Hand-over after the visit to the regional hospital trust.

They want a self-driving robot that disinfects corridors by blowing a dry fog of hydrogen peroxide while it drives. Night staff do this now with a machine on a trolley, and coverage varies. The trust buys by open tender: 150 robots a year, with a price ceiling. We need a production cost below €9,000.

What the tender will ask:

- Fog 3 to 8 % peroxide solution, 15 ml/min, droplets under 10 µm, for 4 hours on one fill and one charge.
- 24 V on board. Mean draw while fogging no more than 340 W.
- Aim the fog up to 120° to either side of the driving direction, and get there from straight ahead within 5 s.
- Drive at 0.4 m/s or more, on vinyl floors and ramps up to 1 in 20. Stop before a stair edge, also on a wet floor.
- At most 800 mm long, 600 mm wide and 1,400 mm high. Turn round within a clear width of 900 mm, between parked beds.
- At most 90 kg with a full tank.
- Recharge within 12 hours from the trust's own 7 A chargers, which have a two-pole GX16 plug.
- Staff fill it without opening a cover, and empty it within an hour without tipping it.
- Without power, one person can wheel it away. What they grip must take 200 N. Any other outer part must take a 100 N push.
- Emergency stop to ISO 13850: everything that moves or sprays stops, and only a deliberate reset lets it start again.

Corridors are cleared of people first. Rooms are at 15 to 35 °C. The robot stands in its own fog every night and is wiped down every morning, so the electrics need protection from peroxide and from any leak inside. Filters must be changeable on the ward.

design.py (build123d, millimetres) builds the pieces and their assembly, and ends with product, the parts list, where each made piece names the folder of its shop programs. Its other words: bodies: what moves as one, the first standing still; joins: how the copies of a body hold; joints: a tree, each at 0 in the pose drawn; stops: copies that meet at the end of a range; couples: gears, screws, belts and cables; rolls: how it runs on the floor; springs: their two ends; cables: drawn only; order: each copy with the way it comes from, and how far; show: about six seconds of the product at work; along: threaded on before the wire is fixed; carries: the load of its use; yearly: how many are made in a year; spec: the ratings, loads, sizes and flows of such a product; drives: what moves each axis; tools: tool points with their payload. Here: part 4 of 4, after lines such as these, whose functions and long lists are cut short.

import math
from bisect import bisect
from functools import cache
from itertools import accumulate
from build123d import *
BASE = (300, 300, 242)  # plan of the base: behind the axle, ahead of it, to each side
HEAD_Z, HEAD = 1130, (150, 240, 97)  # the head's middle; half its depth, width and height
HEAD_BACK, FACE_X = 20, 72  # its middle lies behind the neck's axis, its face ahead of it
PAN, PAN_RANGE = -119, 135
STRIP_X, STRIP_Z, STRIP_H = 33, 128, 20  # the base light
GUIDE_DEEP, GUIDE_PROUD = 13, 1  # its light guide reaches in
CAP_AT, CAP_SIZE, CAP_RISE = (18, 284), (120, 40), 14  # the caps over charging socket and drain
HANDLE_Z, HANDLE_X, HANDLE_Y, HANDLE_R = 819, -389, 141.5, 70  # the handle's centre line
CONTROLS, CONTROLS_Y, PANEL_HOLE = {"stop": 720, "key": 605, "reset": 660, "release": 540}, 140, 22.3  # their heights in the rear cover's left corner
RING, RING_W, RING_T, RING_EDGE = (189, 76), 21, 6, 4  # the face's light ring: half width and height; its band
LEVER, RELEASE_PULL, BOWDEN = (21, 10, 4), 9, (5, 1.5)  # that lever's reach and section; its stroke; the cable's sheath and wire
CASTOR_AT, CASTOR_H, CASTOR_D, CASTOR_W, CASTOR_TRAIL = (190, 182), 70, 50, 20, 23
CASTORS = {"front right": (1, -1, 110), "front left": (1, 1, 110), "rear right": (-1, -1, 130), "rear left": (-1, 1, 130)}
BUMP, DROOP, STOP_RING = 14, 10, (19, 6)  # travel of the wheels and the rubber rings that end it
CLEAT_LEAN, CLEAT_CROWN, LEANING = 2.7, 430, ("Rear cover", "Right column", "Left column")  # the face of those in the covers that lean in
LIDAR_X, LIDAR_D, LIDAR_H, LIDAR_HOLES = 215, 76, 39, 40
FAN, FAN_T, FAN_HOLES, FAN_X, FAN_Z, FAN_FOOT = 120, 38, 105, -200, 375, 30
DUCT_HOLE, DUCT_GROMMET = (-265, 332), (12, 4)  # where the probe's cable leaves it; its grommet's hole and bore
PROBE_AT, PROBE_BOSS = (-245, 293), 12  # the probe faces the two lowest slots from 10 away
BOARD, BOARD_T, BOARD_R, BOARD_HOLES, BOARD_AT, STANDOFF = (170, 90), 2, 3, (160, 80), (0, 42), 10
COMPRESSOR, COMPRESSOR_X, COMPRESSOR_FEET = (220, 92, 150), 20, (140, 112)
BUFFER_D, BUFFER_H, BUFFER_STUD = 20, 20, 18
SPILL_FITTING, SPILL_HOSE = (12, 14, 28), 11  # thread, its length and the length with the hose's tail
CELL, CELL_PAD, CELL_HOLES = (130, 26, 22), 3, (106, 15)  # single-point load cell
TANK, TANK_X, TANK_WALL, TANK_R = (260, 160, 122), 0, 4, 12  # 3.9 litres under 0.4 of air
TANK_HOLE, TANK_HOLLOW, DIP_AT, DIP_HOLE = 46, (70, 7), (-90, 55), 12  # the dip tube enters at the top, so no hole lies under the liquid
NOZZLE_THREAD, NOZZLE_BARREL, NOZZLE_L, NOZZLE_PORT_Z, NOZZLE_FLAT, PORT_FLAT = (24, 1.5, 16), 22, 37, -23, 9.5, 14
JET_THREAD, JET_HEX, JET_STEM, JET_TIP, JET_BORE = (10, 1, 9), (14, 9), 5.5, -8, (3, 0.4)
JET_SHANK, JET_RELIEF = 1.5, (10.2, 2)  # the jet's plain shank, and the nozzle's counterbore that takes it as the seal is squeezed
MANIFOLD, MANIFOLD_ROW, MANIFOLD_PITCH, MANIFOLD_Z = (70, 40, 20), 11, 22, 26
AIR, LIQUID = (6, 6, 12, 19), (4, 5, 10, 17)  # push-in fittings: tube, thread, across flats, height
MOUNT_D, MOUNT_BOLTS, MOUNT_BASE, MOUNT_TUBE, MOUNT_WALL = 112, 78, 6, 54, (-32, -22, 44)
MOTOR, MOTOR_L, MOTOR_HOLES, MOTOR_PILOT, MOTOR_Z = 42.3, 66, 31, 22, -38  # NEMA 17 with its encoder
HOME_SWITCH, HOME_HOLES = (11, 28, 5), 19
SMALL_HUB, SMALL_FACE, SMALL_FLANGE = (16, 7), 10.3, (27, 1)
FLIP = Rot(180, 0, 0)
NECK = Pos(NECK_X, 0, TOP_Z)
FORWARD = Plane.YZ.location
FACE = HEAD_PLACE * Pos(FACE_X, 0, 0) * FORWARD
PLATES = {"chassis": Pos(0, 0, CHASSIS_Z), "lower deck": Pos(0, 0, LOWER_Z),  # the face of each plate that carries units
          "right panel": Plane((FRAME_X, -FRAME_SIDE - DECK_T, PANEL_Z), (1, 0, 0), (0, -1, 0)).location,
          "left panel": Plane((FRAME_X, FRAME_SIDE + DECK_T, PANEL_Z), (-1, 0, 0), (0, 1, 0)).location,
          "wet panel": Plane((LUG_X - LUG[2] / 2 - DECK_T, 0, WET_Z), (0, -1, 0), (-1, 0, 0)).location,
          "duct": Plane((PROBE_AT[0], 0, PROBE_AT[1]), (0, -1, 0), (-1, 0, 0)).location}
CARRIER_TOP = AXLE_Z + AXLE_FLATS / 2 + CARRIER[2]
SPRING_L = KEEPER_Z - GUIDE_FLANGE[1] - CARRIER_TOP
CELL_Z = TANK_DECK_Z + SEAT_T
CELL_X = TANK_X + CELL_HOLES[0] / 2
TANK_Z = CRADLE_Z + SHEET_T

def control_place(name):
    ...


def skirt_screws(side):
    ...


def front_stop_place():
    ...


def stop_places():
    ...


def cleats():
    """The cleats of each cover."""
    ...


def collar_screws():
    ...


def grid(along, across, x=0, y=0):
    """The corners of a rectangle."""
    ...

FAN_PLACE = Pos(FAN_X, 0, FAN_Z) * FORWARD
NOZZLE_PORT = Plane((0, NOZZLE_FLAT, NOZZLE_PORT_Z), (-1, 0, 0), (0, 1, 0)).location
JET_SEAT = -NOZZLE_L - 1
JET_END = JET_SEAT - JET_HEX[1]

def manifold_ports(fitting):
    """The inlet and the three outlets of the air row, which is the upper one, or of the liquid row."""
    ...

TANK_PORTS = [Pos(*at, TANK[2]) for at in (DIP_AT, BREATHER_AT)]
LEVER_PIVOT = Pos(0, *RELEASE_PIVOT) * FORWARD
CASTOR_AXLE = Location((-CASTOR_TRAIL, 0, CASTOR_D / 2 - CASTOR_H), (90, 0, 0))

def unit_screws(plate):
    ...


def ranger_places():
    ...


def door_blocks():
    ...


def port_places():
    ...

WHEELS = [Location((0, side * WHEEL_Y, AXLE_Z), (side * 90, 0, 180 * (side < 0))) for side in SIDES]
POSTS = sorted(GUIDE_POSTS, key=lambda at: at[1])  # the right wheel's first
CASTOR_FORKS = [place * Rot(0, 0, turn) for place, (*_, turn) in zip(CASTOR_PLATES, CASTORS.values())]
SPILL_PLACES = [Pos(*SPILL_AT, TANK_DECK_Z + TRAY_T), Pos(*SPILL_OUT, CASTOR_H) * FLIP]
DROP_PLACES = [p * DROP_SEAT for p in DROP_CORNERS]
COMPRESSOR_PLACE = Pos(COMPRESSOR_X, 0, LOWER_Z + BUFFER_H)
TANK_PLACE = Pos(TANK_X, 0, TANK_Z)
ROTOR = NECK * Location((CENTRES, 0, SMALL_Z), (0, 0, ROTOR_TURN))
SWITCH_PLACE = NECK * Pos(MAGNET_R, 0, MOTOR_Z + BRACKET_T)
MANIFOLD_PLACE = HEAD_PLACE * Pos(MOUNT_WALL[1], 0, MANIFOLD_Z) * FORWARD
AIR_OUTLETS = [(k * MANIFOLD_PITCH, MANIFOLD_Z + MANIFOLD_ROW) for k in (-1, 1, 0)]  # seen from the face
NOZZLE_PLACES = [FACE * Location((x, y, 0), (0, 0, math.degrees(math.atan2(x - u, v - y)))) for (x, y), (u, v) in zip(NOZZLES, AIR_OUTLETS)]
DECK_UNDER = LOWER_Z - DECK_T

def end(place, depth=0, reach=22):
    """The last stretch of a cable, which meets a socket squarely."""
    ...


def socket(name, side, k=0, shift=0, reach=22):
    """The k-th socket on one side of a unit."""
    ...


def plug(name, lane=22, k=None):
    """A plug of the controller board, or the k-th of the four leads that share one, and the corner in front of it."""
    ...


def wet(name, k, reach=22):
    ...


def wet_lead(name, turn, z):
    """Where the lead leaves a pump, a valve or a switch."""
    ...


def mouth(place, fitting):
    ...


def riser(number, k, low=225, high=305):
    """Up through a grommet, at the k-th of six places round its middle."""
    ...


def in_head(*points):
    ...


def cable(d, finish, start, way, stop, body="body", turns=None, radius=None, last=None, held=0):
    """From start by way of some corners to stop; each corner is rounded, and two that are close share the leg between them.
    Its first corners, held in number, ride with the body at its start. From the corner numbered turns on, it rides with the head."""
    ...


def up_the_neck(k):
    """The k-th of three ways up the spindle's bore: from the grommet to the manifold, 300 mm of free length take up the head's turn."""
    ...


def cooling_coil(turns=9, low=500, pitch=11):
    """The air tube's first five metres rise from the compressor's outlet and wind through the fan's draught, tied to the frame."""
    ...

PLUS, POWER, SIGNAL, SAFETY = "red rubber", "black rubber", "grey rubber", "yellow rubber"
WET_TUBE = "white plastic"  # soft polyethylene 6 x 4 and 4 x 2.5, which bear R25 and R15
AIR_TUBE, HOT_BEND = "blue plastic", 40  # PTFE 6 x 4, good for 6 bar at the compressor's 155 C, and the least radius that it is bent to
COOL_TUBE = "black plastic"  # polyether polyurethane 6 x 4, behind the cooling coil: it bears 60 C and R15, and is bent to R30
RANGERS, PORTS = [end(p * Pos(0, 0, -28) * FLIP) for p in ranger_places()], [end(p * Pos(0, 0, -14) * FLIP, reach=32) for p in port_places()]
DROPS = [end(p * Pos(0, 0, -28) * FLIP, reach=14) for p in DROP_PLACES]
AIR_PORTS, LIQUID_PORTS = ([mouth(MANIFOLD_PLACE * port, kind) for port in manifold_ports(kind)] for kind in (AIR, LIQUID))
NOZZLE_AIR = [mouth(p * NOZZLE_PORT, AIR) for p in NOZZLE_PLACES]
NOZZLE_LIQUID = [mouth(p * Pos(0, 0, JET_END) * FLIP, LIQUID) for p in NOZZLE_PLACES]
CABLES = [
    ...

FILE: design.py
    cable(4, SIGNAL, socket("Wheel driver", 1, 1, -4), [(145, -26, 160), (140, -110, 175), *riser(2, 1, 190), (105, -172, 400), (105, -172, 627)], socket("Computer", 1, 4)),
    cable(4, SIGNAL, end(Location((LIDAR_X, -LIDAR_D / 2, DECK_UNDER - 7), (90, 0, 0))), [(130, -125, 257), *riser(2, 4, 235), (45, -178, 400), (37, -178, 627)], socket("Computer", 1, 3)),
    cable(4, SIGNAL, socket("Peroxide probe", 1, reach=DUCT_HOLE[1] - PROBE_AT[1] - 15), [(DUCT_HOLE[0], -105, DUCT_HOLE[1]), (-150, -180, 340), (-40, -180, 470), (15, -180, 627)],
          socket("Computer", 1, 2)),
    cable(4, SIGNAL, plug("computer", 28), [(-112, 155, 608), (-112, -138, 600), (-80, -138, 640)], socket("Computer", 1, 1)),
    # Controller board
    cable(4, SIGNAL, plug("step"), [(45, 150, 470), (55, 156, 405)], socket("Stepper driver", -1, 1)),
    cable(3, SIGNAL, plug("relay", 18), [(-127, 146, 575), (-130, -168, 486), (68, -168, 486)], [socket("Compressor relay", 1)[0], (68, -128.5, 486)]),
    cable(4, POWER, plug("pump", 16), [(30, 143, 730), (-150, 125, 750), (-166, 42, 762), (-166, 42, 815), (-157, 42, 860)], wet_lead("Dosing pump", 270, 18)[:1]),
    cable(3, POWER, plug("air", 16), [(15, 143, 715), (-165, 125, 735), (-170, -80, 750)], wet_lead("Pressure switch", 270, 31)),
    cable(4, POWER, plug("valve", 16), [(0, 143, 700), (-140, 125, 700), (-178, 64, 715)], wet_lead("Drain valve", 0, 39)),
    cable(4, SIGNAL, plug("load cell", 16), [(45, 143, 648), (85, 90, 648), (105, 45, 643), (135, 35, 643)], end(Pos(CELL_X + CELL[0] / 2, 0, CELL_Z + 14) * FORWARD, reach=17)),
    cable(3, SIGNAL, plug("home", 14), [(60, 141, 760), (60, 90, 875), (68, 50, 897.5)], [(SWITCH_PLACE * Pos(x, 0, 2.5)).position for x in (HOME_SWITCH[0] / 2, 17)]),
    cable(3, POWER, plug("ring lamp", 14), [(75, 138, 740), (40, 100, 835), *up_the_neck(1)], in_head((FACE_X - 2.5, 0, 10 - RING[1]), (FACE_X - 25, 0, 10 - RING[1])), turns=5),
    cable(4, POWER, plug("fan", 36), [(-7.5, 168, 400), (-150, 175, 385)], end(FAN_PLACE * Location((FAN / 2, 0, FAN_T / 2), (0, 90, 0)))),
    cable(3, SIGNAL, plug("rangers", 22, 1), [], RANGERS[1]),
    cable(3, SIGNAL, plug("rangers", 26, 2), [(-20, 154, 555), (-80, 150, 555), (-108, 125, 520), (-115, -185, 470)], RANGERS[0]),
    cable(3, SIGNAL, plug("rangers", 44, 0), [(65, 164, 360), *riser(3, 2)[::-1], (125, 112, 205), (200, 104, 185)], RANGERS[2]),
    cable(3, SIGNAL, plug("rangers", 54, 3), [(-40, 182, 350), *riser(0, 2, 215)[::-1], (-215, 150, 200), (-215, 85, 190), (-250, 50, 185)], RANGERS[3]),
    cable(3, SIGNAL, plug("drops", 22, 0), [*riser(3, 0, 215)[::-1], (215, 125, 168), (215, -110, 168)], DROPS[0]),
    cable(3, SIGNAL, plug("drops", 30, 1), [(85, 158, 360), *riser(3, 1, 195)[::-1]], DROPS[1]),
    cable(3, SIGNAL, plug("drops", 44, 2), [(71, 172, 345), (-130, 160, 345), (-130, -150, 345), *riser(1, 1, 200, 320)[::-1]], DROPS[2]),
    cable(3, SIGNAL, plug("drops", 52, 3), [(65, 180, 335), *riser(0, 1, 215, 325)[::-1], (-165, 175, 205), (-205, 160, 170)], DROPS[3]),
    cable(3, POWER, plug("base lamp", 36), [(40, 164, 340), *riser(3, 3, 175, 295)[::-1], (250, 108, 150)], end(Pos(BASE[1] - GUIDE_DEEP - 2.5, 0, STRIP_Z) * Rot(0, -90, 0))),
    # The tank breathes and overflows into the tray, which drains to the floor
    cable(6, WET_TUBE, end(TANK_PLACE * TANK_PORTS[1], TANK_WALL, 32), [(-25, 125, 813), (-25, 125, 672), (-145, 120, 672), (-150, 50, 672)], [(-150, 50, 632)]),
    cable(SPILL_HOSE, WET_TUBE, end(SPILL_PLACES[0] * Pos(0, 0, -SPILL_FITTING[2]) * FLIP, reach=40), [(-165, -150, 420), *riser(1, 5, 200, 340)[::-1]],
          end(SPILL_PLACES[1] * Pos(0, 0, -SPILL_FITTING[2]) * FLIP)),
    # Liquid: tank, filter, pump, valve, manifold, jets; switched over, the valve lets the pump empty the tank through the drain coupling
    cable(6, WET_TUBE, [(TANK_PLACE * Pos(*DIP_AT, TANK_WALL + 2)).position], [(*DIP_AT, 914), (-153, 100, 914)], wet("Liquid filter", 0, 108)),
    cable(6, WET_TUBE, wet("Liquid filter", 1, 28), [], wet("Dosing pump", 1, 44)),
    cable(4, WET_TUBE, wet("Dosing pump", 0)[:1], [], wet("Drain valve", 0)[:1]),
    cable(6, WET_TUBE, wet("Drain valve", 2, 58), [(-165, 125, 770), (-120, 175, 700), (-75, 195, 400)], PORTS[1]),
    cable(4, WET_TUBE, wet("Drain valve", 1, 39), [(-110, 25, 912), (-40, 25, 845), *up_the_neck(0), *in_head((-38, -74, -20))], LIQUID_PORTS[0], turns=5),
    *[cable(4, WET_TUBE, LIQUID_PORTS[k], in_head((37, side * 48, -14), (-14, side * 77, -30)), NOZZLE_LIQUID[n], "head", 0) for k, n, side in ((1, 0, -1), (3, 1, 1))],
    cable(4, WET_TUBE, LIQUID_PORTS[2], in_head((37, 40, -8), (-14, 40, -27)), NOZZLE_LIQUID[2], "head", 0),
    # Air: compressor, cooling coil, pressure switch, manifold, nozzles
    cable(6, AIR_TUBE, [mouth(COMPRESSOR_PLACE * Pos(COMPRESSOR_FEET[0] / 2, 0, COMPRESSOR[2]), AIR)[0]], [*cooling_coil(), (-60, -30, 575), (-158, -104, 560), (-158, -104, 700)],
          wet("Pressure switch", 0, 40), radius=HOT_BEND),
    cable(6, COOL_TUBE, wet("Pressure switch", 1, 42), [(-95, -72, 916), (-50, -72, 850), *up_the_neck(2), *in_head((-38, 88, -20))],
          [AIR_PORTS[0][0], *in_head((MOUNT_WALL[1] + MANIFOLD[2] / 2, 88, MANIFOLD_Z + MANIFOLD_ROW))], turns=5),
    *[cable(6, COOL_TUBE, AIR_PORTS[k][:1], in_head((FACE_X + NOZZLE_PORT_Z, *outlet)), port[:1], "head", 0) for k, outlet, port in zip((1, 3, 2), AIR_OUTLETS, NOZZLE_AIR)],
]


# ---------------------------------------------------------------- product
SILVER, ABS, STAINLESS, ALLOY = "#8f9592 paint", "ABS", "stainless steel 304", "aluminium 6061-T6"
GLOW = "#19f5b4 plastic"
UP, DOWN, AHEAD, BEHIND, LEFT, RIGHT = (0, 0, 1), (0, 0, -1), (1, 0, 0), (-1, 0, 0), (0, 1, 0), (0, -1, 0)
GAZE = FACE.z_axis.direction


def some(name, *numbers):
    return [f"{name}-{k}" for k in numbers]


def run(name, last, first=1):
    return some(name, *range(first, last + 1))


def thread(d, pitch, start, end, male=False):
    return {"male": male, "d": d, "pitch": pitch, "from": list(start), "to": list(end)}


def taps(d, pitch, places, z0, z1):
    return [thread(d, pitch, (*at, z0), (*at, z1)) for at in places]


def bought(name, material, finish, grams, *threads, **more):
    return {"bought": name, "material": material, "finish": finish, "grams": grams, **({"threads": list(threads)} if threads else {}), **more}


def panel_part(name, material, finish, grams, d, pitch, length):
    return bought(name, material, finish, grams, thread(d, pitch, (0, 0, -length), (0, 0, -0.5), True))


def ring_nut(name, material, finish, grams, d, pitch, high):
    return bought(name, material, finish, grams, thread(d, pitch, (0, 0, 0), (0, 0, high)))


def put(*names, way=UP, travel=60, **more):
    names = [n for item in names for n in ([item] if isinstance(item, str) else item)]
    return {"put": names, **(more if {"path", "in_place"} & set(more) else {"from": list(way), "travel": travel, **more})}


def aside(name, steps, **how):
    """A group that is built on the bench, and the step that fits it."""
    return [{"group": name, "steps": steps}, put("@" + name, **how)]


def along(place, *names, sign=1, travel=40):
    return put(*names, way=place.z_axis.direction * sign, travel=travel)


MADE = {ABS: {SILVER: ["Right band", "Left band", "Right column", "Left column", "Rear cover", "Front skirt", "Rear skirt", "Service door", "Pump door", "Shoulder cover", "Head front", "Head back",
                       "Port cap", "Right grip", "Left grip"],
              "#666c6a paint": ["Face plate"], "#4a4f4d paint": ["Neck collar", "Neck sleeve", "Head mount"], "black plastic": ["Slot liner"],
              "grey plastic": ["Cleat", "Leaning cleat", "Collar block", "Door block", "Head rib", "Seam strip", "Skirt hook", "Filter holder", "Drop holder"]},
        "acrylic": {GLOW: ["Light ring", "Light guide"]},
        ALLOY: {"anodised aluminium": ["Chassis", "Pillar", "Wheel carrier", "Guide sleeve", "Axle cap", "Neck housing", "Spindle", "Inner spacer", "Outer spacer", "Pan pulley", "Head tie"]},
        "aluminium 6061-T4": {SILVER: ["Handle"]},
        "aluminium 5052-H32": {"anodised aluminium": ["Motor bracket"]},
        STAINLESS: {"stainless steel": ["Lower deck", "Tank deck", "Top deck", "Right panel", "Left panel", "Wet panel", "Frame post", "Handle lug", "Guide post",
                                        "Battery strap", "Battery stop", "Skirt bracket", "Fan bracket", "Tank cradle", "Cell seat", "Spring"]},
        "stainless steel 316": {"stainless steel": ["Nozzle", "Jet", "Manifold"]},
        "acetal (POM)": {"white plastic": ["Spring guide"]},
        "rubber EPDM": {"black rubber": ["Stop ring"]},
        "HDPE": {"white plastic": ["Tank"]},
        "PVC": {"grey plastic": ["Drip tray"]},
        "PP": {"white plastic": ["Filler neck", "Filler cap"]},
        "FR4": {"green plastic": ["Controller board"]}}
PIECES = {name: {"folder": name.lower().replace(" ", "_"), "material": material, "finish": finish}
          for material, finishes in MADE.items() for finish, names in finishes.items() for name in names}
PIECES["Nozzle"]["threads"] = [thread(*NOZZLE_THREAD[:2], (0, 0, -NOZZLE_THREAD[2]), (0, 0, -2.5), True), thread(*JET_THREAD[:2], (0, 0, JET_RELIEF[1] - NOZZLE_L), (0, 0, JET_THREAD[2] - NOZZLE_L))]
PIECES["Jet"]["threads"] = [thread(*JET_THREAD[:2], (0, 0, JET_SEAT + JET_SHANK), (0, 0, JET_SEAT + JET_THREAD[2]), True)]

STANDARD = {"Castor screw": "ISO4762 M6x16", "Post screw": "ISO4762 M6x16", "Pillar screw": "ISO4762 M8x16", "Axle screw": "ISO4762 M6x40",
            "Battery screw": "ISO4762 M5x8", "Clip screw": "ISO4762 M5x8", "Lidar screw": "ISO4762 M3x10", "Fan screw": "ISO4762 M4x50", "Unit screw": "ISO4762 M4x8",
            "Drop holder screw": "ISO4762 M4x8", "Fan bracket screw": "ISO4762 M4x6", "Board screw": "ISO4762 M3x6", "Load cell screw": "ISO4762 M6x16", "Cradle screw": "ISO7380 M6x12",
            "Housing screw": "ISO4762 M5x12", "Pulley screw": "ISO4762 M4x16", "Washer": "ISO7089 M5", "Clip washer": "ISO7089 M5", "Home magnet": "MAGNET 6x3", "Bracket screw": "ISO4762 M5x8",
            "Motor screw": "ISO4762 M3x6", "Set screw": "ISO4026 M3x5", "Switch screw": "ISO4762 M3x8", "Mount screw": "ISO4762 M5x14", "Manifold screw": "TAPPING 4.2x30",
            "Tie screw": "ISO4762 M5x20", "Head screw": "ISO7380 M5x12", "Door screw": "ISO7380 M4x10", "Skirt screw": "ISO7380 M4x10", "Skirt bracket screw": "ISO4762 M4x8", "Spring keeper": "DIN6799 10",
            "Nozzle nut": "ISO4035 M24x1.5", "Collar screw": "TAPPING 4.2x16", "Cleat screw": "TAPPING 4.2x16", "Handle screw": "ISO7380 M8x35"}
PIECES |= {name: {"bought": standard, "finish": "stainless steel"} for name, standard in STANDARD.items()}

CASTOR = "swivel castor, top plate 60 x 60, 50 x 20 polyurethane, stainless fork, 40 kg"
HUB_MOTOR = "hub servo motor 170 mm, 24 V 200 W, 8 N m, with 1024-line encoder, 10 mm hybrid cable and spring brake with a 40 N release lever"
STEPPER = "closed-loop NEMA 17 stepper motor 42 x 48, 24 V 2 A, D shaft 5, 0.55 N m, with 1000-line encoder"
NECK_BEARING = "thin section ball bearing 60 x 78 x 10, sealed (6812-2RS)"
STOP_BUTTON = "latching mushroom switch for the emergency stop, M22 bush, red 40 mm head, two break contacts 24 V 3 A"
BRAKE_RELEASE = "twist-lock pull control with T-handle, M22 bush, two Bowden cables with adjusters, two break contacts 24 V 3 A"
P_CLIP = "P-clip 10 mm, band 12 wide, rubber-lined steel, M5"
SPONGE = "self-adhesive closed-cell silicone sponge strip 3 x 2"
AIR_THREAD = thread(6, 1, (0, 0, -5), (0, 0, 0), True)
LOCK_NUT = ring_nut("all-metal lock nut DIN 980 V M6", STAINLESS, "stainless steel", 2.5, 6, 1, 6)  # nylon inserts don't last in peroxide
PIECES |= {
    "Castor nut": LOCK_NUT,
    "Buffer nut": LOCK_NUT,
    "Fan nut": ring_nut("all-metal lock nut DIN 980 V M4", STAINLESS, "stainless steel", 0.9, 4, 0.7, 4.2),
    "Door insert": {"bought": "INSERT M4x8"},
    "Probe insert": {"bought": "INSERT M4x8"},
    "Stop pin": bought("slotted spring pin ISO 8752 8 x 30, heavy duty, stainless", "spring steel", "stainless steel", 6.7),
    "Cable clip": bought(P_CLIP, "zinc steel", "zinc steel", 5.5),
    "Clip liner": bought(P_CLIP, "rubber", "black rubber", 1.2, flexible=True),
    "Edge trim": bought("push-on edge trim for 6 mm plate, 48 long", "rubber EPDM", "black rubber", 1.7),
    "Battery pad": bought("self-adhesive EPDM foam strip 30 x 3", "foam", "black rubber", 2),
    "Duct gasket": bought("self-adhesive soft EPDM foam strip 8 x 6, semi-closed cells, 5 kPa at 30 %", "foam", "black rubber", 3),
    "Column seal": bought("self-adhesive silicone lip seal 6 x 4, grey", "silicone", "#8f9592 rubber", 29),
    "Front band seal": bought(SPONGE, "foam", "black rubber", 0.3),
    "Rear band seal": bought(SPONGE, "foam", "black rubber", 0.15),
    "Tank strap": bought("polypropylene webbing strap 25 x 1.2 with a stainless buckle", "webbing", "black plastic", 30, flexible=True),
    "Castor plate": bought(CASTOR, STAINLESS, "blackened steel", 86),
    "Castor fork": bought(CASTOR, STAINLESS, "blackened steel", 93),
    "Castor wheel": bought(CASTOR, "polyurethane", "black plastic", 33),
    "Wheel stator": bought(HUB_MOTOR, "steel", "steel", 1750),
    "Wheel hub": bought(HUB_MOTOR, "aluminium", "aluminium", 1550),
    "Tyre": bought(HUB_MOTOR, "polyurethane", "black rubber", 420),
    "Release lever": bought(HUB_MOTOR, "steel", "zinc steel", 9),
    "Bush": bought("flanged plain bush 12 x 14 x 15, flange 20, plastic", "filled acetal", "dark grey plastic", 1.1),
    "Battery": bought("lithium iron phosphate battery pack 25.6 V 60 Ah with protection board, thermistor and a fused charging port that gives no current back", "steel", "black paint", 15500),
    "Wheel driver": bought("two-axis hub servo driver 24 V, 2 x 15 A (30 A peak) in the motors, supply current limited to 24 A, CAN, brake outputs, soft start, safe torque off", "aluminium", "black paint", 430),
    "Contactor": bought("DC contactor 50 A with mirror contact, coil 24 V 2 W", "PBT", "black plastic", 190),
    "Main fuse": bought("fuse holder with 40 A main fuse, 5 A logic fuse and a return bar", "PBT", "red plastic", 70),
    "Branch fuse": bought("fuse holder with 15 A compressor fuse, 5 A pan drive fuse and a return bar", "PBT", "red plastic", 70),
    "Peroxide probe": bought("hydrogen peroxide, humidity and temperature sensor 24 V 0.4 W, RS-485", "PTFE", "white plastic", 130),
    "Computer": bought("fanless quad-core computer 24 V 15 W with radio, gyroscope, USB, CAN and two RS-485 ports, two- or four-wire", "aluminium", "dark grey paint", 850),
    "Converter": bought("DC converter 24 V 100 W, regulated, for 18 to 36 V in", "aluminium", "aluminium", 230),
    "Compressor relay": bought("DC solid state relay 25 A, control 3 to 32 V, with a 25 A freewheeling diode across its load terminals", "PBT", "black plastic", 110),
    "Stepper driver": bought("closed-loop stepper driver 24 V 3 A", "aluminium", "black paint", 160),
    "Safety relay": bought("two-channel safety relay 24 V 2 W", "PC", "yellow plastic", 170),
    "Dosing pump": bought("peristaltic dosing pump 24 V 6 W, 100 ml/min free, 40 ml/min at 4 bar, sprung rotor that slips at 5 bar, 6 mm tube in, 4 mm tube out", "PP", "blue plastic", 260),
    "Liquid filter": bought("liquid filter 50 micron, 6 mm tube", "PP", "white plastic", 35),
    "Drain valve": bought("three-way solenoid valve 24 V 4 W, 6 bar, 4 mm tube in and out, 6 mm tube on the normally shut way, which relieves to the inlet at 1 bar", "PP", "grey plastic", 120),
    "Pressure switch": bought("in-line pressure switch, closes above 2 bar, 24 V 2 A, 6 mm tube", "PBT", "black plastic", 50),
    "Spill fitting": panel_part("tank outlet M12 x 1 with a tail for 8 mm hose and a gasket", "PP", "white plastic", 3, SPILL_FITTING[0], 1, SPILL_FITTING[1]),
    "Spill nut": ring_nut("hex lock nut M12x1, 17 across flats, 4 high", "PP", "white plastic", 0.5, SPILL_FITTING[0], 1, 4),
    "Mist filter": bought("filter cartridge 125 x 132 x 37 in a foam frame: mist trap and manganese dioxide catalyst, 100 Pa at 70 m3/h", "foam", "dark grey rubber", 180),
    "Brake grommet": bought("rubber grommet for a 12 mm hole, 12 x 8, 4 mm panel", "rubber EPDM", "black rubber", 1),
    "Dish seal": bought("membrane grommet for a 48 mm hole, 36 mm pipe, 3 mm wall", "silicone", "white rubber", 4),
    "Grommet": bought("rubber grommet for a 40 mm hole, 40 x 32, 4 mm panel", "rubber EPDM", "black rubber", 6),
    "Duct grommet": bought("split rubber grommet for a 12 mm hole, 12 x 4, 4 mm panel", "rubber EPDM", "black rubber", 1.4),
    "Line grommet": bought("split grommet for a 30 mm hole, three ways of 3, 4 and 6 mm, 3 mm panel", "rubber EPDM", "black rubber", 6),
    "Dip grommet": bought("pipe grommet for a 12 mm hole, 6 mm tube, 4 mm wall", "silicone", "white rubber", 1.2),
    "Tank seal": bought("pipe grommet for a 46 mm hole, 34 mm pipe, 4 mm wall", "silicone", "white rubber", 8),
    "Cap seal": bought("O-ring 24.5 x 2, silicone", "silicone", "red rubber", 0.3),
    "Port seal": bought("O-ring 15 x 2, silicone", "silicone", "red rubber", 0.2),
    "Lidar": bought("2D lidar 360 degrees, 16 m, 5 V 3 W", "ABS", "black plastic", 190, *taps(3, 0.5, grid(LIDAR_HOLES, LIDAR_HOLES), 0, -7)),
    "Buffer": bought("rubber buffer mount 20 x 20 M6, two studs 18 mm", "rubber", "black rubber", 22,
                     thread(6, 1, (0, 0, -BUFFER_STUD), (0, 0, 0), True), thread(6, 1, (0, 0, BUFFER_H), (0, 0, BUFFER_H + BUFFER_STUD), True)),
    "Compressor": bought("oil-free twin-head piston compressor 24 V 250 W, 45 l/min at 2.8 bar, with 3.5 bar relief valve and thermal cut-out", "aluminium", "aluminium", 5200,
                         *taps(10, 1, [(-COMPRESSOR_FEET[0] / 2, 0)], COMPRESSOR[2], COMPRESSOR[2] - 10), *taps(6, 1, [(COMPRESSOR_FEET[0] / 2, 0)], COMPRESSOR[2], COMPRESSOR[2] - 8)),
    "Air filter": bought("intake filter and silencer M10 x 1, pleated cartridge", "PP", "black plastic", 60, thread(10, 1, (0, 0, -8), (0, 0, 0), True)),
    "Fan": bought("axial fan 120 x 120 x 38, 24 V 12 W, 70 m3/h at 110 Pa", "PBT", "black plastic", 290),
    "Standoff": bought("hexagon standoff M3 x 10, male-female, 5.5 across flats, stainless", STAINLESS, "stainless steel", 2,
                       thread(3, 0.5, (0, 0, -6), (0, 0, 0), True), thread(3, 0.5, (0, 0, STANDOFF), (0, 0, STANDOFF - 7))),
    "Load cell": bought("single-point load cell 20 kg, 130 x 26 x 22", "aluminium", "aluminium", 170,
                        *taps(6, 1, grid(*CELL_HOLES)[:2], CELL[2] + 2 * CELL_PAD, CELL_PAD), *taps(6, 1, grid(*CELL_HOLES)[2:], 0, CELL[2] + CELL_PAD)),
    "Bearing outer ring": bought(NECK_BEARING, "bearing steel", "ground steel", 55),
    "Bearing inner ring": bought(NECK_BEARING, "bearing steel", "ground steel", 49),
    "Circlip": bought("spiral circlip without lugs for a 78 mm bore, 81 x 71 x 2.5, stainless", "stainless spring steel 301", "stainless steel", 22, flexible=True),
    "V-ring": bought("V-ring seal VA 85, silicone", "silicone", "red rubber", 14),
    "Pan motor": bought(STEPPER, "laminated steel", "black paint", 420, *taps(3, 0.5, grid(MOTOR_HOLES, MOTOR_HOLES), 0, -4.5)),
    "Motor shaft": bought(STEPPER, "stainless steel 303", "ground steel", 5),
    "Motor pulley": bought("timing pulley HTD 5M, 15 teeth, 9 mm belt, bore 5", "aluminium 6061", "aluminium", 14, thread(3, 0.5, (2.5, 0, SMALL_HUB[1] / 2), (8, 0, SMALL_HUB[1] / 2))),
    "Belt": bought("timing belt round-tooth 5 mm, 9 wide, endless, 375 long, 75 teeth", "rubber", "black rubber", 12, flexible=True),
    "Home switch": bought("Hall switch 5 V, flange mount", "PBT", "black plastic", 4),
    "Air fitting": bought("push-in fitting M6, 6 mm tube, straight, stainless, 10 bar", "stainless steel 316", "stainless steel", 9, AIR_THREAD),
    "Outlet fitting": bought("all-metal compression fitting M6 with support sleeve, 6 mm PTFE tube, stainless, 10 bar, 200 C", "stainless steel 316", "stainless steel", 13, AIR_THREAD),
    "Liquid fitting": bought("push-in fitting M5, 4 mm tube, straight, stainless, 10 bar", "stainless steel 316", "stainless steel", 5, thread(5, 0.8, (0, 0, -4), (0, 0, 0), True)),
    "Jet seal": bought("sealing ring 10 x 14 x 1, PTFE", "PTFE", "white plastic", 0.2),
    "Ring lamp": bought("side-bending green LED strip 24 V 4 W, self-adhesive", "PVC", GLOW, 20),
    "Base lamp": bought("green LED strip 24 V 5 W, self-adhesive", "PVC", GLOW, 25),
    "Ranger": panel_part("ultrasonic range sensor M20, 5 V 0.1 W, 3 m", "ABS", "#3c4341 plastic", 22, 20, 1.5, 28),
    "Ranger nut": ring_nut("ring nut M20 x 1.5", "ABS", "black plastic", 2, 20, 1.5, 5),
    "Drop sensor": panel_part("optical distance switch M20, 5 V 0.1 W, PNP, 30 to 150 mm", "ABS", "black plastic", 18, 20, 1.5, 28),
    "Drop sensor nut": ring_nut("ring nut M20 x 1.5", "ABS", "black plastic", 2, 20, 1.5, 5),
    "Charging socket": panel_part("GX aviation connector, 16 mm panel socket, 2 pins, 7 A", "zinc", "nickel", 12, 16, 1, 14),
    "Drain coupling": panel_part("self-sealing panel coupling M16, 6 mm tube", "PP", "white plastic", 5, 16, 1, 14),
    "Port nut": ring_nut("hex lock nut M16x1, 19 across flats, 2.5 high", STAINLESS, "stainless steel", 2, 16, 1, 2.5),
    "Stop button": panel_part(STOP_BUTTON, "PBT", "yellow plastic", 42, 22, 1.5, 20),
    "Stop button head": bought(STOP_BUTTON, "PBT", "red plastic", 14),
    "Key switch": panel_part("panel key switch 22 mm, 2 positions, maintained, 1 NO, 10 A", "zinc", "chrome", 60, 22, 1.5, 20),
    "Reset button": panel_part("panel reset button 22 mm, blue, one make contact 24 V 3 A", "PBT", "blue plastic", 35, 22, 1.5, 20),
    "Brake release": panel_part(BRAKE_RELEASE, "zinc", "chrome", 80, 22, 1.5, 20),
    "Release handle": bought(BRAKE_RELEASE, "PBT", "black plastic", 30),
    "Switch nut": ring_nut("ring nut M22 x 1.5", "PBT", "grey plastic", 4, 22, 1.5, 6),
}

CLEATS = [(cover, place) for cover, places in cleats().items() for place in places]
UPRIGHT = sum(cover not in LEANING for cover, _ in CLEATS)
CLEAT_NAMES = run("Cleat", UPRIGHT) + run("Leaning cleat", len(CLEATS) - UPRIGHT)
UNIT_SCREWS, count = {}, 0
for plate in PLATES:
    UNIT_SCREWS[plate], count = run("Unit screw", count + len(unit_screws(plate)), count + 1), count + len(unit_screws(plate))


def cleat_steps(cover):
    return [put(name, way=-p.x_axis.direction, travel=30) for name, (of, p) in zip(CLEAT_NAMES, CLEATS) if of == cover]


def cleat_screw_steps(*covers, drop=250):
    return [put(f"Cleat screw-{k}", path=[[0, 0, -drop], list(p.x_axis.direction * 150)]) for k, (of, p) in enumerate(CLEATS, 1) if of in covers]


def screws_of(*covers):
    return [f"Cleat screw-{k}" for k, (of, _) in enumerate(CLEATS, 1) if of in covers]


def panel_steps(place, part, nut):
    return [along(place, part, travel=55), along(place, nut, sign=-1, travel=50)]


def drive_unit(k):
    """Carrier, sleeves, bushes and hub motor, lowered on to the posts."""
    return aside(f"drive unit {k}", [
        put(f"Wheel carrier-{k}"), put(some("Guide sleeve", 2 * k - 1, 2 * k)), put(some("Bush", 2 * k - 1, 2 * k), travel=20), put(some("Bush", 2 * k + 3, 2 * k + 4), way=DOWN, travel=20),
        put(f"Wheel stator-{k}", f"Wheel hub-{k}", f"Tyre-{k}", f"Release lever-{k}", way=(RIGHT, LEFT)[k - 1], travel=80), put(f"Axle cap-{k}", way=DOWN, travel=90),
        put(some("Axle screw", 2 * k - 1, 2 * k), way=DOWN, travel=40)], travel=280)


def band_steps(name, k, way, *seals):
    steps = [put(f"{name}-1"), *seals, *cleat_steps(name), *panel_steps(ranger_places()[k], f"Ranger-{k + 1}", f"Ranger nut-{k + 1}"),
             *panel_steps(port_places()[k], ("Charging socket-1", "Drain coupling-1")[k], f"Port nut-{k + 1}")]
    return aside(name.lower(), steps, way=way, travel=300)


def skirt_steps(name, k, way, *steps):
    hooks = [put(f"Skirt hook-{2 * k + n}", way=inward, travel=30) for n, inward in ((1, LEFT), (2, RIGHT))]
    group = [put(f"{name}-1"), *steps, *hooks, *panel_steps(ranger_places()[k + 2], f"Ranger-{k + 3}", f"Ranger nut-{k + 3}")]
    return aside(name.lower(), group, way=way, travel=350) + [along(place, f"Skirt screw-{2 * k + n}", travel=15) for n, place in enumerate(skirt_screws(180 * k), 1)]


ORDER = [
    put("Chassis-1"), put("Edge trim-1", way=RIGHT, travel=20), put("Edge trim-2", way=LEFT, travel=20),
    *[put(f"Castor plate-{k}", f"Castor fork-{k}", f"Castor wheel-{k}", way=DOWN) for k in (1, 2, 3, 4)],
    put(run("Castor screw", 16), travel=25),
    *[put(some("Castor nut", *range(k, 17, 4)), path=[[0, 0, -9], [x, y, 0], [0, 0, -70]]) for k, (x, y) in enumerate(grid(80, 80), 1)],
    put(run("Guide post", 4), run("Pillar", 4)), put(run("Post screw", 4), run("Pillar screw", 4), way=DOWN, travel=25),
    put(run("Stop ring", 4), travel=200), *drive_unit(1), *drive_unit(2),
    put(run("Stop ring", 8, 5), travel=130), put(run("Spring", 4), travel=140), put(run("Spring guide", 4), travel=30), put(run("Spring keeper", 4), way=BEHIND, travel=30),
    put(run("Skirt bracket", 6)), put(run("Skirt bracket screw", 12), travel=30),
    *[step for k, place in enumerate(DROP_PLACES, 1) for step in aside(f"drop sensor {k}", [put(f"Drop holder-{k}"), *panel_steps(place, f"Drop sensor-{k}", f"Drop sensor nut-{k}")])],
    put(run("Drop holder screw", 8), travel=30), put("Spill fitting-2", way=DOWN), put("Spill nut-2"),
    *[put(f"Cable clip-{k}", f"Clip liner-{k}") for k in (1, 2)], put(run("Clip washer", 2), travel=15), put(run("Clip screw", 2), travel=20), put("Battery-1", travel=200),
    *[step for k in (1, 2) for step in aside(f"strap {k}", [put(f"Battery strap-{k}"), put(f"Battery pad-{k}", way=DOWN, travel=180)], travel=200)],
    put("Battery stop-2", travel=200), put("Battery stop-1", way=BEHIND, travel=140), put(run("Battery screw", 8), travel=20),
    put("Wheel driver-1", "Contactor-1", "Main fuse-1", "Branch fuse-1"), put(UNIT_SCREWS["chassis"], travel=20),
    *aside("frame", [
        put("Lower deck-1"), put(run("Frame post", 4)), put("Right panel-1", way=RIGHT), put("Left panel-1", way=LEFT), put("Tank deck-1", travel=320),
        put("Handle lug-1", way=RIGHT), put("Handle lug-2", way=LEFT), put("Wet panel-1", way=BEHIND), put("Top deck-1"),
        put(run("Grommet", 4), run("Brake grommet", 2), travel=20), put("Lidar-1", way=DOWN), put(run("Lidar screw", 4), travel=15),
        put(run("Buffer", 4), travel=25), put(run("Buffer nut", 4), way=DOWN, travel=25)], travel=100),
    put(run("Post screw", 8, 5), run("Pillar screw", 8, 5), travel=25),
    put("Drip tray-1", way=BEHIND, travel=380), put("Cell seat-1", travel=30), put("Spill fitting-1", path=[[0, 0, 50], [-120, 0, 0]]), put("Spill nut-1", way=DOWN, travel=40),
    *aside("scale", [put("Load cell-1"), put("Tank cradle-1"), put(run("Cradle screw", 2), travel=20)], path=[[0, 0, 25], [300, 0, 0]]),
    put(run("Load cell screw", 2), way=DOWN, travel=20),
    put("Fan bracket-1"), put(run("Fan bracket screw", 2), travel=15),
    *aside("duct", [put("Filter holder-1"), put(run("Probe insert", 2), way=BEHIND, travel=15), put("Duct grommet-1", way=RIGHT, travel=15)], way=BEHIND, travel=120),
    put("Fan-1", way=AHEAD), put(run("Fan screw", 4), way=AHEAD), put(run("Fan nut", 4), way=BEHIND, travel=100),
    put("Peroxide probe-1", way=BEHIND), put(UNIT_SCREWS["duct"], way=BEHIND),
    put("Mist filter-1", path=[[0, 0, 145], [-120, 0, 0]]),
    *aside("compressor", [put("Compressor-1"), put("Air filter-1", "Outlet fitting-1", travel=15)], path=[[0, 0, 22], [400, 0, 0]]),
    put(run("Buffer nut", 8, 5), travel=160),
    put("Computer-1", "Converter-1", "Compressor relay-1", way=RIGHT), put(UNIT_SCREWS["right panel"], way=RIGHT, travel=15),
    put("Stepper driver-1", "Safety relay-1", run("Standoff", 4), way=LEFT), put("Controller board-1", way=LEFT),
    put(UNIT_SCREWS["left panel"], run("Board screw", 4), way=LEFT, travel=15),
    put("Dosing pump-1", "Liquid filter-1", "Drain valve-1", "Pressure switch-1", way=BEHIND), put(UNIT_SCREWS["wet panel"], way=BEHIND, travel=15),
    *aside("neck", [
        put("Neck housing-1"), put("Bearing outer ring-1", "Bearing inner ring-1", travel=70), put("Outer spacer-1", "Inner spacer-1"),
        put("Bearing outer ring-2", "Bearing inner ring-2"), put("Circlip-1"), put("V-ring-1"), put("Spindle-1", travel=90)]),
    put(run("Housing screw", 4), way=DOWN, travel=15),
    *aside("pan pulley", [put("Pan pulley-1"), put("Stop pin-1", "Home magnet-1", way=DOWN, travel=20)], way=DOWN),
    put(run("Pulley screw", 4), way=DOWN, travel=20),
    *aside("pan motor", [
        put("Motor bracket-1"), put("Pan motor-1", "Motor shaft-1", way=DOWN), put(run("Motor screw", 4), travel=15), put("Motor pulley-1"),
        put("Set screw-1", way=ROTOR.x_axis.direction, travel=8), put("Home switch-1"), put(run("Switch screw", 2), travel=15),
        put("Line grommet-1", travel=15)], path=[[0, 0, -36], [260, 0, 0]]),
    put("Belt-1", in_place="threaded"),  # endless: it is slipped over both pulleys while the bracket is still loose
    put(run("Bracket screw", 4), way=DOWN, travel=15),
    *aside("tank", [put("Tank-1"), put("Tank seal-1", run("Dip grommet", 2), travel=20)], path=[[0, 0, 32], [320, 0, 0]]), put("Tank strap-1", in_place="tied"),
    put("Collar block-1"), put(run("Collar screw", 2), way=DOWN, travel=20),
    *aside("hood", [  # bonded in a jig; nothing under it needs regular service
        put("Right column-1"), put("Left column-1", way=LEFT), put("Seam strip-1", way=BEHIND, travel=30), *cleat_steps("Right column"), *cleat_steps("Left column"),
        put("Column seal-1", travel=560), put("Shoulder cover-1"), put("Neck collar-1", "Dish seal-1"),
        *panel_steps(front_stop_place(), ["Stop button-2", "Stop button head-2"], "Switch nut-5")], travel=620),
    *cleat_screw_steps("Right column", "Left column"), put("Filler neck-1", travel=250),
    *aside("filler cap", [put("Filler cap-1"), put("Cap seal-1", way=DOWN, travel=12)], travel=30),
    *aside("rear cover", [
        put("Rear cover-1"), *cleat_steps("Rear cover"), put("Right grip-1", way=RIGHT), put("Left grip-1", way=LEFT), put("Duct gasket-1", way=AHEAD),
        *[step for k, place in enumerate(door_blocks(), 1) for step in (along(place, f"Door block-{k}", sign=-1), along(place, f"Door insert-{k}", travel=15))],
        *[step for k, (name, parts) in enumerate(zip(CONTROLS, (["Stop button-1", "Stop button head-1"], "Key switch-1", "Reset button-1", ["Brake release-1", "Release handle-1"])), 1)
          for step in panel_steps(control_place(name), parts, f"Switch nut-{k}")]], way=BEHIND, travel=350),
    put("Service door-1", "Pump door-1", way=BEHIND), *[along(place, f"Door screw-{k}", travel=15) for k, place in enumerate(door_blocks(), 1)],
    put("Handle-1", way=BEHIND, travel=200),
    put(run("Handle screw", 2), way=RIGHT), put(run("Handle screw", 4, 3), way=LEFT),
    *band_steps("Right band", 0, RIGHT, put("Front band seal-1", "Rear band seal-1", way=LEFT, travel=20)), *band_steps("Left band", 1, LEFT),
    put(screws_of("Rear cover", "Right band", "Left band"), way=DOWN, travel=220),
    *[along(place, f"Collar screw-{k}", travel=20) for k, place in enumerate(collar_screws(), 3)],
    *skirt_steps("Front skirt", 0, AHEAD, put("Light guide-1", way=AHEAD, travel=280), put("Base lamp-1", way=BEHIND, travel=300), put("Slot liner-1")),
    *skirt_steps("Rear skirt", 1, BEHIND),  # its two screws open the way to fuses, contactor and battery, with the robot on its wheels
    *[step for k, place in enumerate(port_places(), 1) for step in aside(
        f"port cap {k}", [put(f"Port cap-{k}"), along(place, f"Port seal-{k}", sign=-1, travel=12)], way=place.z_axis.direction, travel=40)],
    *aside("head mount", [put("Head mount-1"), put("Neck sleeve-1", way=DOWN)], travel=50), put(run("Washer", 4), travel=15), put(run("Mount screw", 4), travel=20),
    put("Head tie-1", way=-GAZE), put("Washer-5", way=GAZE), put("Tie screw-1", way=GAZE, travel=25),
    put("Manifold-1", way=GAZE), put(run("Manifold screw", 2), way=GAZE, travel=40),
    *[along(MANIFOLD_PLACE * port, f"{name}-{k}", travel=10) for name, kind in (("Air fitting", AIR), ("Liquid fitting", LIQUID)) for k, port in enumerate(manifold_ports(kind), 1)],
    put("Head front-1", path=[[0, 0, 25], list(GAZE * 200)]), put("Head rib-1", way=-GAZE, travel=170),

    *aside("face", [
        put("Light ring-1"), put("Face plate-1", "Ring lamp-1", way=-GAZE), put(run("Nozzle", 3), way=GAZE), put(run("Nozzle nut", 3), way=-GAZE),
        put(run("Jet seal", 3), way=-GAZE), put(run("Jet", 3), way=-GAZE), put(run("Liquid fitting", 7, 5), way=-GAZE),
        *[along(place * NOZZLE_PORT, f"Air fitting-{k}", travel=10) for k, place in enumerate(NOZZLE_PLACES, 5)]], way=GAZE, travel=100),
    put("Head back-1", way=-GAZE, travel=160), put("Head screw-1", way=-GAZE, travel=20),  # this one screw opens the head: nozzles, jets, tubes and the mount's screws
]

JOINS = [
    *[[post, plate, "weld"] for post in run("Frame post", 4) for plate in ("Lower deck-1", "Tank deck-1", "Top deck-1")],  # TIG, in a jig
    *[[f"Frame post-{k}", plate, "weld"] for plate, posts in (("Right panel-1", (1, 3)), ("Left panel-1", (2, 4)), ("Handle lug-1", (1,)), ("Handle lug-2", (2,))) for k in posts],
    *[[lug, "Wet panel-1", "weld"] for lug in run("Handle lug", 2)],
    *[[f"Bush-{k}", f"Guide sleeve-{(k - 1) % 4 + 1}", "press"] for k in range(1, 9)],
    *[[f"Guide sleeve-{k}", f"Wheel carrier-{(k + 1) // 2}", "glue"] for k in (1, 2, 3, 4)],  # retaining compound
    *[[f"Stop ring-{k}", f"Guide post-{(k - 1) % 4 + 1}", "press"] for k in range(1, 9)],
    *[[f"Axle cap-{k}", f"Wheel stator-{k}", "clamp"] for k in (1, 2)],
    *[[grommet, "Lower deck-1", "snap"] for grommet in run("Grommet", 4) + run("Brake grommet", 2)],
    ["Drip tray-1", "Tank deck-1", "glue"], ["Drip tray-1", "Cell seat-1", "glue"],  # silicone sealant
    *[["Tank strap-1", other, "tie"] for other in ("Tank-1", "Tank cradle-1")],  # buckled
    ["Duct grommet-1", "Filter holder-1", "snap"], ["Line grommet-1", "Motor bracket-1", "snap"], *[[grommet, "Tank-1", "snap"] for grommet in run("Dip grommet", 2)],
    ["Dish seal-1", "Shoulder cover-1", "snap"], ["Mist filter-1", "Filter holder-1", "press"],
    *[[f"Battery pad-{k}", f"Battery strap-{k}", "glue"] for k in (1, 2)], *[[block, "Rear cover-1", "glue"] for block in run("Door block", 8)],
    *[[f"Door insert-{k}", f"Door block-{k}", "press"] for k in range(1, 9)],  # knurled, and melted in
    *[[insert, "Filter holder-1", "press"] for insert in run("Probe insert", 2)], *[[trim, "Chassis-1", "clamp"] for trim in run("Edge trim", 2)],
    *[[a + "-1", b + "-1", "glue"] for a, b in (  # self-adhesive
        ("Column seal", "Right column"), ("Column seal", "Left column"), ("Front band seal", "Right band"), ("Rear band seal", "Right band"), ("Duct gasket", "Rear cover"))],
    ["Tank seal-1", "Tank-1", "snap"], ["Filler neck-1", "Tank seal-1", "press"], ["Cap seal-1", "Filler neck-1", "press"], ["Cap seal-1", "Filler cap-1", "press"],
    *[[f"Bearing inner ring-{k}", "Spindle-1", "press"] for k in (1, 2)],  # the outer rings slip into their H7 seat
    ["Circlip-1", "Neck housing-1", "snap"], ["V-ring-1", "Neck housing-1", "press"], ["Stop pin-1", "Pan pulley-1", "press"], ["Home magnet-1", "Pan pulley-1", "glue"],
    # Methacrylate adhesive. Cleats and hooks cure pinned to a jig that holds the cover by its outer face, and the door blocks screwed to their door
    *[[name, f"{cover}-1", "glue"] for name, (cover, _) in zip(CLEAT_NAMES, CLEATS)],
    *[[hook, skirt, "glue"] for skirt, hooks in (("Front skirt-1", (1, 2)), ("Rear skirt-1", (3, 4))) for hook in some("Skirt hook", *hooks)],
    *[[a + "-1", b + "-1", "glue"] for a, b in (
        ("Right column", "Left column"), ("Shoulder cover", "Right column"), ("Shoulder cover", "Left column"), ("Neck collar", "Shoulder cover"), ("Right grip", "Rear cover"), ("Left grip", "Rear cover"),
        ("Seam strip", "Right column"), ("Seam strip", "Left column"), ("Light guide", "Front skirt"), ("Base lamp", "Light guide"), ("Slot liner", "Front skirt"), ("Head front", "Head mount"),
        ("Neck sleeve", "Head mount"), ("Head rib", "Head front"), ("Light ring", "Head front"), ("Face plate", "Light ring"), ("Ring lamp", "Light ring"))],
    *[[f"Port seal-{k}", other, "press"] for k, port in enumerate(("Charging socket-1", "Drain coupling-1"), 1) for other in (port, f"Port cap-{k}")],
]

BODIES = {"body": ["Chassis-1"],
          "head": ["Spindle-1", "Inner spacer-1", "Pan pulley-1", "Stop pin-1", "Home magnet-1", "Head mount-1", "Neck sleeve-1", "Manifold-1", "Head front-1", "Head back-1", "Light ring-1",
                   "Face plate-1", "Ring lamp-1", "Head rib-1", "Head tie-1", "Tie screw-1", "Head screw-1", *run("Washer", 5),
                   *run("Bearing inner ring", 2), *run("Pulley screw", 4), *run("Mount screw", 4), *run("Manifold screw", 2),
                   *run("Air fitting", 7), *run("Liquid fitting", 7), *run("Nozzle", 3), *run("Nozzle nut", 3), *run("Jet seal", 3), *run("Jet", 3)],
          "pan rotor": ["Motor shaft-1", "Motor pulley-1", "Set screw-1"], "stop button": ["Stop button head-1"], "front stop button": ["Stop button head-2"], "release handle": ["Release handle-1"]}
JOINTS = [{"name": "head pan", "type": "hinge", "on": "body", "moves": "head", "at": list(NECK.position), "axis": UP, "range": [-PAN_RANGE - PAN, PAN_RANGE - PAN]},
          {"name": "pan rotor", "type": "hinge", "on": "body", "moves": "pan rotor", "at": list(ROTOR.position), "axis": UP},
          *[{"name": name, "type": "slide", "on": "body", "moves": name, "at": list(p.position), "axis": list(-p.z_axis.direction), "range": [0, 5]}
            for name, p in zip(("stop button", "front stop button"), stop_places())],
          {"name": "brake release", "type": "slide", "on": "body", "moves": "release handle", "at": list(control_place("release").position),
           "axis": list(control_place("release").z_axis.direction), "range": [0, RELEASE_PULL], "holds_by": ["Brake release-1", "Release handle-1"]}]
COUPLES = [{"follows": "pan rotor", "drive": "head pan", "between": ["Motor pulley-1", "Pan pulley-1"], "belt": "Belt-1"}]
STOPS, DRIVES = [], [{"joint": "head pan", "by": ["Pan motor-1", "Motor shaft-1"], "rated": 1.1, "peak": 2.1, "speed": 30, "brake": False}]
for k, name in enumerate(("right", "left"), 1):
    BODIES[f"{name} carrier"] = [f"Wheel carrier-{k}", f"Axle cap-{k}", f"Wheel stator-{k}", *some("Axle screw", 2 * k - 1, 2 * k), *some("Guide sleeve", 2 * k - 1, 2 * k),
                                 *some("Bush", 2 * k - 1, 2 * k, 2 * k + 3, 2 * k + 4)]
    BODIES[f"{name} wheel"] = [f"Wheel hub-{k}", f"Tyre-{k}"]
    BODIES[f"{name} release"] = [f"Release lever-{k}"]
    JOINTS += [{"name": f"{name} suspension", "type": "slide", "on": "body", "moves": f"{name} carrier", "at": [*POSTS[2 * k - 1], CARRIER_TOP], "axis": UP, "range": [-DROOP, BUMP]},
               {"name": f"{name} wheel", "type": "hinge", "on": f"{name} carrier", "moves": f"{name} wheel", "at": list(WHEELS[k - 1].position), "axis": LEFT},
               {"name": f"{name} release", "type": "hinge", "on": f"{name} carrier", "moves": f"{name} release", "at": list((WHEELS[k - 1] * LEVER_PIVOT).position),
                "axis": (AHEAD, BEHIND)[k - 1], "range": [0, math.degrees(RELEASE_PULL / LEVER[0])]}]
    COUPLES.append({"follows": f"{name} release", "drive": "brake release", "ratio": math.degrees(1 / LEVER[0]), "cable": True})
    STOPS += [{"joint": f"{name} suspension", "at": -DROOP, "between": [f"Bush-{2 * k + 4}", f"Stop ring-{2 * k}"]},
              {"joint": f"{name} suspension", "at": BUMP, "between": [f"Bush-{2 * k}", f"Stop ring-{2 * k + 4}"]}]
    DRIVES.append({"joint": f"{name} wheel", "by": [f"Wheel stator-{k}", f"Wheel hub-{k}"], "rated": 8, "peak": 20, "speed": 303, "brake": True})
for k, (name, fork) in enumerate(zip(CASTORS, CASTOR_FORKS), 1):
    BODIES |= {f"{name} fork": [f"Castor fork-{k}"], f"{name} castor": [f"Castor wheel-{k}"]}
    JOINTS += [{"name": f"{name} swivel", "type": "hinge", "on": "body", "moves": f"{name} fork", "at": list(fork.position), "axis": UP},
               {"name": f"{name} castor", "type": "hinge", "on": f"{name} fork", "moves": f"{name} castor", "at": list((fork * CASTOR_AXLE).position), "axis": list(fork.y_axis.direction)}]


def fogging(distance, pan, seconds):
    return {"move": {"roll": distance, "head pan": pan - PAN, **{f"{name} castor": round(math.degrees(2 * distance / CASTOR_D)) for name in CASTORS}}, "seconds": seconds}


def inside(place, depth):
    return list((place * Pos(0, 0, -depth)).position)


# The passages of one nozzle; the tubes that lead there are listed as cables
FLOWS = [{"of": "air", "bar": 2.8, "in": inside(NOZZLE_PLACES[2] * NOZZLE_PORT, 1), "out": inside(NOZZLE_PLACES[2], 0), "bore": 0.6},
         {"of": "hydrogen peroxide", "bar": 2.8, "in": inside(NOZZLE_PLACES[2], -JET_END - 1), "out": inside(NOZZLE_PLACES[2], 0), "bore": 0.3}]

product = {
    "name": "Mobile hydrogen peroxide fogging robot",
    "yearly": 150,
    "pieces": PIECES,
    "bodies": BODIES,
    "joins": JOINS,
    "joints": JOINTS,
    "stops": STOPS,
    "drives": DRIVES,
    "couples": COUPLES,
    "springs": [{"copy": f"Spring-{k + 1}", "from": [("right carrier", "left carrier")[k // 2], [*at, CARRIER_TOP]], "to": ["body", [*at, CARRIER_TOP + SPRING_L]]} for k, at in enumerate(POSTS)],
    "rolls": {"along": AHEAD, "wheels": [["right wheel", "Tyre-1"], ["left wheel", "Tyre-2"]]},
    "tools": [{"on": "Nozzle-3", "at": list(NOZZLE_PLACES[2].position), "payload_kg": 0},
              {"on": "Tank-1", "at": [TANK_X, 0, TANK_Z + TANK[2] / 2], "payload_kg": 4}],
    "carries": [{"on": ["Tank-1"], "newtons": 40}],
    # Supply rails
    #   Drives, 40 A: battery (25.6 V, 60 Ah; 29.2 V on charge), main fuse, contactor. They draw 24 + 10.4 + 3 = 37.4 A at most.
    #     Single cores: 10 mm2 from the battery, and 6 mm2 (54 A) wherever the main fuse alone guards them; 0.5 mm2 to the reset button. All other cables have both poles.
    #   24 V logic, regulated, 4 A: battery, 5 A fuse, key switch, converter; 2.5 A are drawn.
    #   5 V, 1 A: the board's regulator. 5 V, 0.9 A: the computer's USB, for the lidar. The charging socket goes to the battery's protection board.
    # Load: its driver or input, its cable
    #   hub motors, their encoders and spring brakes: wheel driver (2 x 30 A peak in the windings, brake outputs), one 10 mm drag-chain cable each
    #     through the axle (3 x 1.5 mm2 for the phases, 2 x 0.5 for the brake, 10 x 0.14 screened for encoder and Hall sensors)
    #   wheel driver: contactor; CAN from the computer
    #   controller board: logic supply and the safety relay's contact, 2 x 0.5 mm2 each (VH plugs); four-wire RS-485 from its transceiver to the computer's second port, 5 x 0.14 mm2
    #   pan motor and encoder: stepper driver (3 A), 5 mm hybrid cable; the driver has the contactor's 24 V through a 5 A fuse, and step and direction from the board, 4 x 0.14 mm2
    #   compressor (10.4 A): solid state relay behind the contactor and a 15 A fuse, 2 x 1.5 mm2; the board switches the relay, 2 x 0.25 mm2.
    #     The relay's freewheeling diode lies across the motor, its cathode on the positive core
    #   dosing pump: a transistor of the board, 2 x 0.5 mm2 (Micro-Fit plug)
    #   drain valve, fan, ring lamp, base lamp: a transistor of the board each, 2 x 0.25 mm2 (XH plugs)
    #   pressure switch: in the dosing pump's supply, 2 x 0.5 mm2 (Micro-Fit plug), so that no liquid reaches the nozzles without air; the board reads it,
    #     and bridges it only while the drain valve is plugged in and switched over: the pump then empties the full tank in 40 minutes
    #   home switch, load cell, four rangers, four drop sensors: inputs of the board, 3 or 4 x 0.14 mm2 (PH plugs)
    #   peroxide probe: 24 V and RS-485 from the computer's first port, 4 x 0.14 mm2
    #   sounder, on the board: it warns before fogging, and when the load cell finds the tank full
    #   both stop buttons, in series with the brake release's contacts (the front one by links in the safety relay's plugs):
    #     two channels to the safety relay, which drops the contactor (wheels, head and
    #     compressor stop, the brakes close), opens the wheel driver's torque-off input, and opens the supply of dosing pump and fan on the board
    #   reset button, in series with the contactor's mirror contact: only this starts the safety relay again
    #   brake release: pulled (80 N) and twisted, its handle holds both brakes open without power, so that the robot can be wheeled
    # Cables are tied to the frame every 200 mm and near each plug; only the clips and grommets of those that move are drawn
    "cables": CABLES,
    "order": ORDER,
    "show": [{"light": True, "seconds": 0.5},
             {"move": {"head pan": -PAN, **{f"{name} swivel": -turn for name, (*_, turn) in CASTORS.items()}}, "seconds": 1.5},
             fogging(600, 100, 2), fogging(1200, -100, 2.5)],
    # The handle's 200 N is its strength: with the brakes released the robot rolls at about 25 N
    "spec": {"grams": 76000, "size": [None, 2 * BASE[2] + 2 * CAP_RISE, HEAD_Z + HEAD[2]], "volts": 24, "watts": 340, "run_hours": 4, "flows": FLOWS,
             "loads": [{"on": "Handle-1", "newtons": 200, "way": AHEAD, "at": [HANDLE_X, 0, HANDLE_Z]}, {"joint": "head pan", "newton_metres": 24}]},
}
